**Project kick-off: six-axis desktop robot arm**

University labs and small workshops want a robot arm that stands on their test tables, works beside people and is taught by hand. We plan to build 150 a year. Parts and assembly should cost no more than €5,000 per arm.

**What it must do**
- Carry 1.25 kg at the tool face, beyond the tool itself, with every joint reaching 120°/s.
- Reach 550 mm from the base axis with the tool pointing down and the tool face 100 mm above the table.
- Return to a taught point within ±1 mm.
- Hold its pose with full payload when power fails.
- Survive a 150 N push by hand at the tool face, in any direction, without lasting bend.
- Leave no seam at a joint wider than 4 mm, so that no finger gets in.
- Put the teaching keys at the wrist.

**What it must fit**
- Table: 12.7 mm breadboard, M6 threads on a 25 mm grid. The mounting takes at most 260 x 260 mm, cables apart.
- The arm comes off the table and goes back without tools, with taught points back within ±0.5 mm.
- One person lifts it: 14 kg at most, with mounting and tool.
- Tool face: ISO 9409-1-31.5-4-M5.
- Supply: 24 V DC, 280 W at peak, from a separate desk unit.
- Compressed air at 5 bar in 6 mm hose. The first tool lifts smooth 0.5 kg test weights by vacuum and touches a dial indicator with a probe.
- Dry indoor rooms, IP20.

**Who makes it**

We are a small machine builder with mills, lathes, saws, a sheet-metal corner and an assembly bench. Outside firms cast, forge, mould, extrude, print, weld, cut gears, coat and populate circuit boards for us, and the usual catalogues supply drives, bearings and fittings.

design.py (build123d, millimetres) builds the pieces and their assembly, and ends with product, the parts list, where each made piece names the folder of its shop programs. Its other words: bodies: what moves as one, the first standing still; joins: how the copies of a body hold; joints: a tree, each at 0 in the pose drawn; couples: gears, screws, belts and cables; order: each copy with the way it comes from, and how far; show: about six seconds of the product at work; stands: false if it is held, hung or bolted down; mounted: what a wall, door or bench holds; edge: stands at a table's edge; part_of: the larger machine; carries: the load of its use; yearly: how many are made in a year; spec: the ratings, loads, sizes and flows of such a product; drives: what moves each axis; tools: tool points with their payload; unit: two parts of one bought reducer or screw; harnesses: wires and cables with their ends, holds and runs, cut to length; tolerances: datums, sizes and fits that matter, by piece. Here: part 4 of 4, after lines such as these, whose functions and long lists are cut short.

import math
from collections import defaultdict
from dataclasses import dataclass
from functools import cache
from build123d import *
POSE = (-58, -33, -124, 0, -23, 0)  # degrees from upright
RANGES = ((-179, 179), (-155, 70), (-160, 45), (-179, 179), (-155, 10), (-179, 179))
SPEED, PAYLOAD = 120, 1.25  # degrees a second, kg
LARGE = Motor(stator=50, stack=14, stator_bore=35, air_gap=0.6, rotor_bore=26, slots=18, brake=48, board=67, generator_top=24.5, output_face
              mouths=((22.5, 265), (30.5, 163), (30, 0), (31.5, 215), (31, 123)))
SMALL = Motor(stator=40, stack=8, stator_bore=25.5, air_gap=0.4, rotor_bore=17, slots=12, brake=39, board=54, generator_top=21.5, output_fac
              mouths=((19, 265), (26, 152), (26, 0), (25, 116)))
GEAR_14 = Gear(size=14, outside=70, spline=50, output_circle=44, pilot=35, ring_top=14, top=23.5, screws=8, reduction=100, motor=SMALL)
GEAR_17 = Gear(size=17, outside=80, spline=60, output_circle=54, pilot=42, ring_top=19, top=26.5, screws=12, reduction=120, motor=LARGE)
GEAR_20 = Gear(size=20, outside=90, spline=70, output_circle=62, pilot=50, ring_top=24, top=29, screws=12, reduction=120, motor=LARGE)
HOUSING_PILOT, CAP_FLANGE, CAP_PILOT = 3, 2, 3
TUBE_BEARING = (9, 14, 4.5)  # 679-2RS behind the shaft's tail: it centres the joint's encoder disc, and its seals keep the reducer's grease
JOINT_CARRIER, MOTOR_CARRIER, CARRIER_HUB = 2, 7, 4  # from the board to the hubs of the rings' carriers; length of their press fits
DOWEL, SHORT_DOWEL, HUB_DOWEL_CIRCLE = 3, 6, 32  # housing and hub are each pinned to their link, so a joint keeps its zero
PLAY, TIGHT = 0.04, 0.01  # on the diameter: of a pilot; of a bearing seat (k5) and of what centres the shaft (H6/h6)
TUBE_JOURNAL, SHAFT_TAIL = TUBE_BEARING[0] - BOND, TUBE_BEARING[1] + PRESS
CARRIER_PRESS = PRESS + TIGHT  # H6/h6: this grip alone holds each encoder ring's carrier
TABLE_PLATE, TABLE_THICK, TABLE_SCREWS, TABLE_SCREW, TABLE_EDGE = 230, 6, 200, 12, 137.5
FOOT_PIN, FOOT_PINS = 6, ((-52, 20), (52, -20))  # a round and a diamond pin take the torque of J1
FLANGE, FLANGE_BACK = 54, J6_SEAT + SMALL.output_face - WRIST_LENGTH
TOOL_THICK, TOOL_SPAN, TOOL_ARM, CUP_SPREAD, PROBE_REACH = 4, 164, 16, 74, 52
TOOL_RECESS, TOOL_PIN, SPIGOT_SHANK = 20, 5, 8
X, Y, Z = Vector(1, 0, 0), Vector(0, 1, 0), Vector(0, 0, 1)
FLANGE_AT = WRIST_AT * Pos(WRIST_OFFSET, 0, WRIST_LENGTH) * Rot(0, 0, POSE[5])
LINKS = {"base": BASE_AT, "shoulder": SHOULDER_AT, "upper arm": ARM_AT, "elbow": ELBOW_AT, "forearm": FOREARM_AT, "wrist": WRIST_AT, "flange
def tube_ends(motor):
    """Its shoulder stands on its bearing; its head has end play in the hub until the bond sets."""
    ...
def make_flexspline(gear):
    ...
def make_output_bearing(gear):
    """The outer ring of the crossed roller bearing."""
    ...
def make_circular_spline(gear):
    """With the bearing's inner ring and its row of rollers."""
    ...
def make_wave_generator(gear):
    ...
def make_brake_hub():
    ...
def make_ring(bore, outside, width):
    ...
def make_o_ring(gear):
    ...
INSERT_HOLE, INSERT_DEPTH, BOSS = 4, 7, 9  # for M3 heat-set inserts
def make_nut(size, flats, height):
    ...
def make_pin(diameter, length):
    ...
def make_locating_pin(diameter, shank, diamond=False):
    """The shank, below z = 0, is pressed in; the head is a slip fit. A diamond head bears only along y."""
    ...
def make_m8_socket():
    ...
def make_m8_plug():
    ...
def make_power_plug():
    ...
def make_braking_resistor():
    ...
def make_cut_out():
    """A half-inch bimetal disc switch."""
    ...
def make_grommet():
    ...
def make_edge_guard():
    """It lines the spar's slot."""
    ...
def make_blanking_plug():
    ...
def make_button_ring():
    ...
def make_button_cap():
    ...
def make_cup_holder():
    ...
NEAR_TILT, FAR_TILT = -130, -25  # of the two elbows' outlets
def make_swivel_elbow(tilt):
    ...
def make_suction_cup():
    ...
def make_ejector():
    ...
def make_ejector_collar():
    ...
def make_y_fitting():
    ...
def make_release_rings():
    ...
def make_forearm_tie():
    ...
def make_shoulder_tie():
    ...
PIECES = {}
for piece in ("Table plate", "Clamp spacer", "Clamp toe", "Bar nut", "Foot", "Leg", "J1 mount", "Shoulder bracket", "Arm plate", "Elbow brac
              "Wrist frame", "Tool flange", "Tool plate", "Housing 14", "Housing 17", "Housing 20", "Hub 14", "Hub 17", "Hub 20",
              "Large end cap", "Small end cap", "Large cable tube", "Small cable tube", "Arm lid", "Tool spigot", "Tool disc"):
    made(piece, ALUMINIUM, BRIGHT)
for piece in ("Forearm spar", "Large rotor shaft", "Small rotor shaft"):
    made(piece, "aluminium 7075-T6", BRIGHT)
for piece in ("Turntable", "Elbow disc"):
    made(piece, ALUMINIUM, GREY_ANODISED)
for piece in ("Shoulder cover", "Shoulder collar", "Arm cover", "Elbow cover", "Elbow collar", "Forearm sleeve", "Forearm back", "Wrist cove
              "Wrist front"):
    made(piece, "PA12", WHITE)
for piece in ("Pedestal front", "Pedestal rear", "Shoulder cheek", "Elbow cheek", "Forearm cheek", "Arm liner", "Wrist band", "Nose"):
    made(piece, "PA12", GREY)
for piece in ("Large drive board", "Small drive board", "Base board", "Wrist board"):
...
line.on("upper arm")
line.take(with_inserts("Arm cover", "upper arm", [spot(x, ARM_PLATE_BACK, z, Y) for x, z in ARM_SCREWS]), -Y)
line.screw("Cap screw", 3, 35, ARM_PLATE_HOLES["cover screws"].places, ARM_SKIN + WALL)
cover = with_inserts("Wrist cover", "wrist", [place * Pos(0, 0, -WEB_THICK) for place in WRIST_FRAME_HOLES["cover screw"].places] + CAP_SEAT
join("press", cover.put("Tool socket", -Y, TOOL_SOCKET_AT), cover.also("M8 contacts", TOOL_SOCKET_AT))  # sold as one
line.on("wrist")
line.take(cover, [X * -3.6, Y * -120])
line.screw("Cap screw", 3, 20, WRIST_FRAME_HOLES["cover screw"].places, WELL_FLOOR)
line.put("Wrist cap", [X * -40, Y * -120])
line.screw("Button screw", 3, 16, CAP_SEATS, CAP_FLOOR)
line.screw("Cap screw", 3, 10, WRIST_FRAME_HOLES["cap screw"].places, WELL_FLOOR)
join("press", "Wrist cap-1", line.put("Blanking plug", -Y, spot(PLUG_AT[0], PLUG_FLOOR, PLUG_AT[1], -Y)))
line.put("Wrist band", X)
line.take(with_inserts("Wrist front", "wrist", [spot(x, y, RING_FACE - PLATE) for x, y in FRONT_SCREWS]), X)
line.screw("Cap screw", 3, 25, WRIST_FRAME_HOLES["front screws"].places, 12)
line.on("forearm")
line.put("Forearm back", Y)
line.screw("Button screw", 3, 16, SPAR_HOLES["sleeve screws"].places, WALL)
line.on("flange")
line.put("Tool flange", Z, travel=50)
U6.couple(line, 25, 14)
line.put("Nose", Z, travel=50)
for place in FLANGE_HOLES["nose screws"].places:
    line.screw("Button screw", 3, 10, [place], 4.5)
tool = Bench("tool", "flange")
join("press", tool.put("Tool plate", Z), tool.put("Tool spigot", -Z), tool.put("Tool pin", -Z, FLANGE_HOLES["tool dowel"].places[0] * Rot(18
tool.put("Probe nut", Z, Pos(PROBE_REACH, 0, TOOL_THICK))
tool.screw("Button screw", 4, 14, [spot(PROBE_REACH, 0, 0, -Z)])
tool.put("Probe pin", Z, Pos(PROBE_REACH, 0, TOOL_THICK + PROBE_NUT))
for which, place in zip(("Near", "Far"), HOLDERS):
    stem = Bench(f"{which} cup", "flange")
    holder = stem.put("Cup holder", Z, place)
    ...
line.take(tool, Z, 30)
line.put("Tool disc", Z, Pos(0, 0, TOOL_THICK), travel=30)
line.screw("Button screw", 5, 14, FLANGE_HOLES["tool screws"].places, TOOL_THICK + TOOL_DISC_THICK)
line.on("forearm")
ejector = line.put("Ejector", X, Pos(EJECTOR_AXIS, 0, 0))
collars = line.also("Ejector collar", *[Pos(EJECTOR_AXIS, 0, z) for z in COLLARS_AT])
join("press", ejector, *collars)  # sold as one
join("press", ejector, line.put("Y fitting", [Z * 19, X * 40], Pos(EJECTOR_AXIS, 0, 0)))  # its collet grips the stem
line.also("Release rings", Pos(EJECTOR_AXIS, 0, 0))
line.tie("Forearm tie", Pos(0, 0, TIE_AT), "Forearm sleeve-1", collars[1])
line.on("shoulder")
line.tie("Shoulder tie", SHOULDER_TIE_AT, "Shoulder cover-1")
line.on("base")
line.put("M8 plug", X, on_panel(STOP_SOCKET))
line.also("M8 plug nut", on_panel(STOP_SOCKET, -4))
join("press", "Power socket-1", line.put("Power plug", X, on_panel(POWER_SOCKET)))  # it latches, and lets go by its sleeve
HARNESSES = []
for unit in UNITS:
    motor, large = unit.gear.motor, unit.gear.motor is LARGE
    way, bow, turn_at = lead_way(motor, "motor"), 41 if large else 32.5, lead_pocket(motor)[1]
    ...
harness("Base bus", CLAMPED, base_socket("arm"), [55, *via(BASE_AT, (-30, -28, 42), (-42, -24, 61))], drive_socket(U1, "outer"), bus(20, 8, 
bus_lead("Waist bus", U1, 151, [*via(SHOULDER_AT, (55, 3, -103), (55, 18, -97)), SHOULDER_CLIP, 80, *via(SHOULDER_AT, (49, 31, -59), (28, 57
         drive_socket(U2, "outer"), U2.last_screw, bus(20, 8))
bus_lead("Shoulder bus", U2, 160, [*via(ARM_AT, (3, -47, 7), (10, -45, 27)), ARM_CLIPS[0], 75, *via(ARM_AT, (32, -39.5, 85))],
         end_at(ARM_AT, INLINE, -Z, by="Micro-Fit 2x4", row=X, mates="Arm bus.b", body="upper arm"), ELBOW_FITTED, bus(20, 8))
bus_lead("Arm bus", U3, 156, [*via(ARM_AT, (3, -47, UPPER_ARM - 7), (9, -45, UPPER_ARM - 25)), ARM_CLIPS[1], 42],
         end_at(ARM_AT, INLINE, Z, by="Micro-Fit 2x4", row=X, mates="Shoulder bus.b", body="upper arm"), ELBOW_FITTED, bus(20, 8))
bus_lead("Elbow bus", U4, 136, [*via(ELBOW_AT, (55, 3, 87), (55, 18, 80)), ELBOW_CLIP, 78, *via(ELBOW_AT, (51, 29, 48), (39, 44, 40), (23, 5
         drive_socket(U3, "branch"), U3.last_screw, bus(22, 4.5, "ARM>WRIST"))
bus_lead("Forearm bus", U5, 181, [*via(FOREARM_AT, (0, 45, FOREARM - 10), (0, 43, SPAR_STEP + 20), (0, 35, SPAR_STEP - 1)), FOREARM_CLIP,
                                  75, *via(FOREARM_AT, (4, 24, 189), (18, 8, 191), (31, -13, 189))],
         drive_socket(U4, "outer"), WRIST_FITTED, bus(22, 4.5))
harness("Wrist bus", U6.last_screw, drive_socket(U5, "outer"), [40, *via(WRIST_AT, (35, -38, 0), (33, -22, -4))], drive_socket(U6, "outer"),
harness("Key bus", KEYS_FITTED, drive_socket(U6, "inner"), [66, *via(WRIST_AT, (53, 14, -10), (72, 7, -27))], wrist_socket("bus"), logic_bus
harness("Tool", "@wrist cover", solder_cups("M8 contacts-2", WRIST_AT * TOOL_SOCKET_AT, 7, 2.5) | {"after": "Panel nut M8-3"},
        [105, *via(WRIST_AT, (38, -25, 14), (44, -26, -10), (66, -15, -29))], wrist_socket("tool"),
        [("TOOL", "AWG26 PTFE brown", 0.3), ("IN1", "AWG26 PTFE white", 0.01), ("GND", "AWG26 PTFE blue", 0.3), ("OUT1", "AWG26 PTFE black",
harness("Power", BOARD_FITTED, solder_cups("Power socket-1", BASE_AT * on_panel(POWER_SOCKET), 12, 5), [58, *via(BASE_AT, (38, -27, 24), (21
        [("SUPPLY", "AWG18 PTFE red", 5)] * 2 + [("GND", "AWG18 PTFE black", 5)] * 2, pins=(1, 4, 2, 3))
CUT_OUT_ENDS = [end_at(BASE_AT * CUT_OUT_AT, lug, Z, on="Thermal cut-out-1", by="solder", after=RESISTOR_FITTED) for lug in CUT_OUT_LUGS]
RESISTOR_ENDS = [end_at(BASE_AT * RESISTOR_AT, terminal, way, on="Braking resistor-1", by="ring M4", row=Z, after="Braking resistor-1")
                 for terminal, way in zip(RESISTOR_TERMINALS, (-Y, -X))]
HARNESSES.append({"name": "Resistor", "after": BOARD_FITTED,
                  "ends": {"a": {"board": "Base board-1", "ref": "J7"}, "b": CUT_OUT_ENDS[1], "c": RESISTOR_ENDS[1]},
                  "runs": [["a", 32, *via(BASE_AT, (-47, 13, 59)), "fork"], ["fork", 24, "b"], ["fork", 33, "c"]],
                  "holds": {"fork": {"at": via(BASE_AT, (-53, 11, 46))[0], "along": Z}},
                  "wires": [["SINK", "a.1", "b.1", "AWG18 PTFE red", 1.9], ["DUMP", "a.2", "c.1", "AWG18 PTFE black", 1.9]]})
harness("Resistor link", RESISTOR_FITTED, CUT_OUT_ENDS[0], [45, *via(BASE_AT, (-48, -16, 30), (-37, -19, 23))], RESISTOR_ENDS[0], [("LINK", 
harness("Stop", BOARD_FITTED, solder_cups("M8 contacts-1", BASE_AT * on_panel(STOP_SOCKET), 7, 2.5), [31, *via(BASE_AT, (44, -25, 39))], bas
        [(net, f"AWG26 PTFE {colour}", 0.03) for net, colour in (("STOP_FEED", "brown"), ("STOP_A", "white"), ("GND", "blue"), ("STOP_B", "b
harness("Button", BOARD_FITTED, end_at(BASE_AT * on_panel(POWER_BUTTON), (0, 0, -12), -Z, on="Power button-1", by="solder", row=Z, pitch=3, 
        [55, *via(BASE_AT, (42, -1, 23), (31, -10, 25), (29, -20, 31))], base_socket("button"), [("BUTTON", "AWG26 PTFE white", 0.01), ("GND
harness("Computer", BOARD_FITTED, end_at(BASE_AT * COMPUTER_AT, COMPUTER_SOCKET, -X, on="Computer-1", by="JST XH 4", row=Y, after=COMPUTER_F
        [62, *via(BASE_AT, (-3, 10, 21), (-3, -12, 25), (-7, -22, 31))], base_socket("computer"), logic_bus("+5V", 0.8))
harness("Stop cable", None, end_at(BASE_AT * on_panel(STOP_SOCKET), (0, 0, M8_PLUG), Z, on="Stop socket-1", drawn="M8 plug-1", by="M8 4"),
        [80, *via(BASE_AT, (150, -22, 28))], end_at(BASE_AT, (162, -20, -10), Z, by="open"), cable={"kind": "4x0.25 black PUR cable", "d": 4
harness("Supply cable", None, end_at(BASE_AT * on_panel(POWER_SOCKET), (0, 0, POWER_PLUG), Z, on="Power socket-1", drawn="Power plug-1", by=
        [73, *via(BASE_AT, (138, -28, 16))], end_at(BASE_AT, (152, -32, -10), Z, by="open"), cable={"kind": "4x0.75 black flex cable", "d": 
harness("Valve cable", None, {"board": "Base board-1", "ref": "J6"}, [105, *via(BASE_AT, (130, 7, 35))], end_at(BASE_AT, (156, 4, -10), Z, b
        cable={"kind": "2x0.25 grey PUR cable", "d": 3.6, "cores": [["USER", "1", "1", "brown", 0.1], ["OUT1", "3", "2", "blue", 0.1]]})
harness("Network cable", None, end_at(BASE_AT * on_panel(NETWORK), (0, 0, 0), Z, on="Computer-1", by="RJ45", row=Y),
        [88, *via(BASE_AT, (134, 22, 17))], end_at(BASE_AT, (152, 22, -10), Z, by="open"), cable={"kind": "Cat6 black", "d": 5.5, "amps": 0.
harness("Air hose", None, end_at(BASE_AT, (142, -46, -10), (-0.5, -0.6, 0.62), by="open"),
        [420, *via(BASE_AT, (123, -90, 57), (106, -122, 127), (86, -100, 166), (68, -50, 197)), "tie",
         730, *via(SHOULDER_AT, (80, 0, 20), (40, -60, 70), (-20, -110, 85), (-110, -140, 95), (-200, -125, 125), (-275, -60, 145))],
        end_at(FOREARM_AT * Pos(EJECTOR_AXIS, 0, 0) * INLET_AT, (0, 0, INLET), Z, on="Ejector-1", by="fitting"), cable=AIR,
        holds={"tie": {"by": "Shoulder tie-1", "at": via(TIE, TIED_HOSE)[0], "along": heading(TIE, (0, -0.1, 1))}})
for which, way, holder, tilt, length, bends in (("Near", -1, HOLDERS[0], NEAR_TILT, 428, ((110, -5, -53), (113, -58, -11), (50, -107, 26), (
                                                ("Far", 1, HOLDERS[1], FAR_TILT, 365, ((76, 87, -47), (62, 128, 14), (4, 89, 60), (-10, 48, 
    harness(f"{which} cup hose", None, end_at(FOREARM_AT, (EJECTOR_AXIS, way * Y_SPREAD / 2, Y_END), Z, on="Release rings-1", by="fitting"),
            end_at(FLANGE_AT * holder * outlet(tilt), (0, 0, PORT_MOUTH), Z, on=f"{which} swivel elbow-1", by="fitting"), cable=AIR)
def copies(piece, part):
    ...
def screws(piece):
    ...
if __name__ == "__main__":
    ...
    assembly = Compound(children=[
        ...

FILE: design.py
        *copies("O-ring 14", make_o_ring(GEAR_14)),  # O-ring 14
        *copies("Flexspline 14", make_flexspline(GEAR_14)),  # Flexspline 14
        *copies("Output bearing 14", make_output_bearing(GEAR_14)),  # Output bearing 14
        *copies("Circular spline 14", make_circular_spline(GEAR_14)),  # Circular spline 14
        *copies("Wave generator 14", make_wave_generator(GEAR_14)),  # Wave generator 14
        *copies("Insert", make_ring(3, INSERT_HOLE, -5)),  # Insert
        *copies("Small brake hub", make_brake_hub()),  # Small brake hub
        *copies("Button ring", make_button_ring()),  # Button ring
        *copies("Button cap", make_button_cap()),  # Button cap
        *copies("Tool socket", make_m8_socket()),  # Tool socket
        *copies("Blanking plug", make_blanking_plug()),  # Blanking plug
        *copies("Cup holder", make_cup_holder()),  # Cup holder
        *copies("Near swivel elbow", make_swivel_elbow(NEAR_TILT)),  # Near swivel elbow
        *copies("Suction cup", make_suction_cup()),  # Suction cup
        *copies("Holder nut", make_nut(6, 10, 3.2)),  # Holder nut
        *copies("Far swivel elbow", make_swivel_elbow(FAR_TILT)),  # Far swivel elbow
        *copies("Ejector", make_ejector()),  # Ejector
        *copies("Ejector collar", make_ejector_collar()),  # Ejector collar
        *copies("Y fitting", make_y_fitting()),  # Y fitting
        *copies("Release rings", make_release_rings()),  # Release rings
        *copies("Forearm tie", make_forearm_tie()),  # Forearm tie
        *copies("Shoulder tie", make_shoulder_tie()),  # Shoulder tie
        *copies("M8 plug", make_m8_plug()),  # M8 plug
        *copies("M8 plug nut", make_ring(8, 10.5, 12)),  # M8 plug nut
        *copies("Power plug", make_power_plug()),  # Power plug
        *copies("Braking resistor", make_braking_resistor()),  # Braking resistor
        *copies("Grommet", make_grommet()),  # Grommet
        *copies("Edge guard", make_edge_guard()),  # Edge guard
        *copies("Joint dowel", make_pin(DOWEL, SHORT_DOWEL)),  # Joint dowel
        *copies("Thermal cut-out", make_cut_out()),  # Thermal cut-out
        *copies("Foot pin", make_locating_pin(FOOT_PIN, TABLE_THICK)),  # Foot pin
        *copies("Diamond foot pin", make_locating_pin(FOOT_PIN, TABLE_THICK, diamond=True)),  # Diamond foot pin
        *copies("Tool pin", make_locating_pin(TOOL_PIN, TOOL_THICK, diamond=True)),  # Tool pin
        *screws("Cap screw M2x6"),  # Cap screw M2x6
        *screws("Cap screw M2.5x8"),  # Cap screw M2.5x8
        *screws("Cap screw M4x8"),  # Cap screw M4x8
        *screws("Button screw M4x6"),  # Button screw M4x6
        *screws("Sunk screw M3x25"),  # Sunk screw M3x25
        *screws("Sunk screw M3x30"),  # Sunk screw M3x30
        *screws("Sunk screw M3x35"),  # Sunk screw M3x35
        *screws("Sunk screw M4x16"),  # Sunk screw M4x16
        *screws("Button screw M3x8"),  # Button screw M3x8
        *screws("Button screw M3x5"),  # Button screw M3x5
        *screws("Button screw M3x6"),  # Button screw M3x6
        *screws("Cap screw M2.5x12"),  # Cap screw M2.5x12
        *screws("Cap screw M3x25"),  # Cap screw M3x25
        *screws("Cap screw M3x30"),  # Cap screw M3x30
        *screws("Button screw M2.5x6"),  # Button screw M2.5x6
        *screws("Cap screw M6x12"),  # Cap screw M6x12
        *screws("Cap screw M4x16"),  # Cap screw M4x16
        *screws("Cap screw M3x20"),  # Cap screw M3x20
        *screws("Cap screw M3x35"),  # Cap screw M3x35
        *screws("Cap screw M3x10"),  # Cap screw M3x10
        *screws("Sunk screw M3x16"),  # Sunk screw M3x16
        *screws("Button screw M3x20"),  # Button screw M3x20
        *screws("Button screw M3x16"),  # Button screw M3x16
        *screws("Button screw M3x10"),  # Button screw M3x10
        *screws("Button screw M4x14"),  # Button screw M4x14
        *screws("Button screw M5x14"),  # Button screw M5x14
    ])

CHAIN = list(LINKS)
AXES = [heading(unit.frame * unit.place.inverse(), way) for unit, way in zip(UNITS, (Z, Y, Y, Z, Y, Z))]
TORQUES = {14: (7, 19), 17: (24, 47), 20: (35.5, 47)}  # N m, rated and peak: the lesser of the reducer's and the motor's at 70 %


def pose(*angles):
    """Angles from upright as joint values."""
    return {unit.name: angle - drawn for unit, angle, drawn in zip(UNITS, angles, POSE)}


def fit(diameter, z, size):
    """The limits of a round face about the piece's axis."""
    return {"features": [{"at": [0, 0, z], "d": diameter, "size": size, "ra": 0.8}]}


FITS = {"Motor ring carrier": fit(SHAFT_TAIL - CARRIER_PRESS, MOTOR_CARRIER + TUBE_BEARING[2], "H6"),
        "Joint ring carrier": fit(TUBE_JOURNAL - CARRIER_PRESS, JOINT_CARRIER + CARRIER_HUB / 2, "H6"),
        "Tool flange": fit(TOOL_RECESS, FLANGE_BACK / 2, "H7")}
for size, motor in (("Large", LARGE), ("Small", SMALL)):
    FITS[f"{size} rotor shaft"] = fit(SHAFT_TAIL, motor.tail + CARRIER_HUB / 2, "h6")
    FITS[f"{size} cable tube"] = fit(TUBE_JOURNAL, tube_ends(motor)[0] + CARRIER_HUB / 2, "h6")
    FITS[f"{size} end cap"] = fit(motor.register - TIGHT, motor.end + CAP_PILOT / 2, "h6")
for gear in (GEAR_14, GEAR_17, GEAR_20):
    FITS[f"Housing {gear.size}"] = fit(gear.motor.register, gear.motor.end + CAP_PILOT / 2, "H6")
# A bracket's two dowel holes are drilled and reamed through its own disc, and the two stay a pair.
PAIRS = [["Turntable", "Shoulder bracket"], ["Elbow disc", "Elbow bracket"]]

product = {
    "name": "Eva six-axis desktop robot arm",
    "yearly": 150,
    "pieces": PIECES,
    "bodies": BODIES,
    "joins": JOINS,
    "tolerances": {**FITS, "together": PAIRS},
    "joints": [{"name": unit.name, "type": "hinge", "on": CHAIN[k], "moves": CHAIN[k + 1], "at": unit.frame.position, "axis": AXES[k],
                "range": [end - POSE[k] for end in RANGES[k]]} for k, unit in enumerate(UNITS)]
    + [{"name": unit.rotor_body, "type": "hinge", "on": unit.carrier, "moves": unit.rotor_body, "at": unit.frame.position, "axis": axis} for unit, axis in zip(UNITS, AXES)],
    "couples": [{"follows": unit.rotor_body, "drive": unit.name, "ratio": unit.gear.ratio * (1 if unit.carrier == CHAIN[k] else -1),
                 "between": [unit.generator, unit.spline], "unit": True} for k, unit in enumerate(UNITS)],
    "drives": [{"joint": unit.name, "by": [unit.stator, unit.rotor], "rated": TORQUES[unit.gear.size][0], "peak": TORQUES[unit.gear.size][1],
                "speed": SPEED, "brake": True} for unit in UNITS],
    "tools": [{"on": "Tool flange-1", "at": FLANGE_AT.position, "payload_kg": PAYLOAD}],
    "carries": [{"on": ["Tool flange-1"], "newtons": round(9.81 * PAYLOAD)}],
    "harnesses": HARNESSES,
    "order": line.steps,
    "show": [{"move": pose(-30, -10, -105, 0, -65, 0), "seconds": 1},
             {"move": pose(-2, -48, -99, 0, -33, 0), "seconds": 1},
             {"move": pose(20, 5, -95, 45, -70, 60), "seconds": 1.2},
             {"move": pose(-35, 15, -20, -45, -100, -60), "seconds": 1.4},
             {"move": pose(-58, -15, -115, 0, -50, 0), "seconds": 1.2},
             {"move": pose(*POSE), "seconds": 0.7}],
    "stands": False,
    "mounted": ["Table plate-1", *TABLE_FIXINGS],
    "part_of": "breadboard table",
    "edge": [1, 0, TABLE_EDGE],
    "spec": {"grams": 9500 + 1400, "volts": 24, "watts": 280, "ip": 20,
             "loads": [{"on": "Tool flange-1", "newtons": 150, "way": way, "at": FLANGE_AT.position} for way in (-Z, AXES[1])],  # a hand's full push
             "mates": [["Tool flange-1", "PCD 31.5"]]},
}
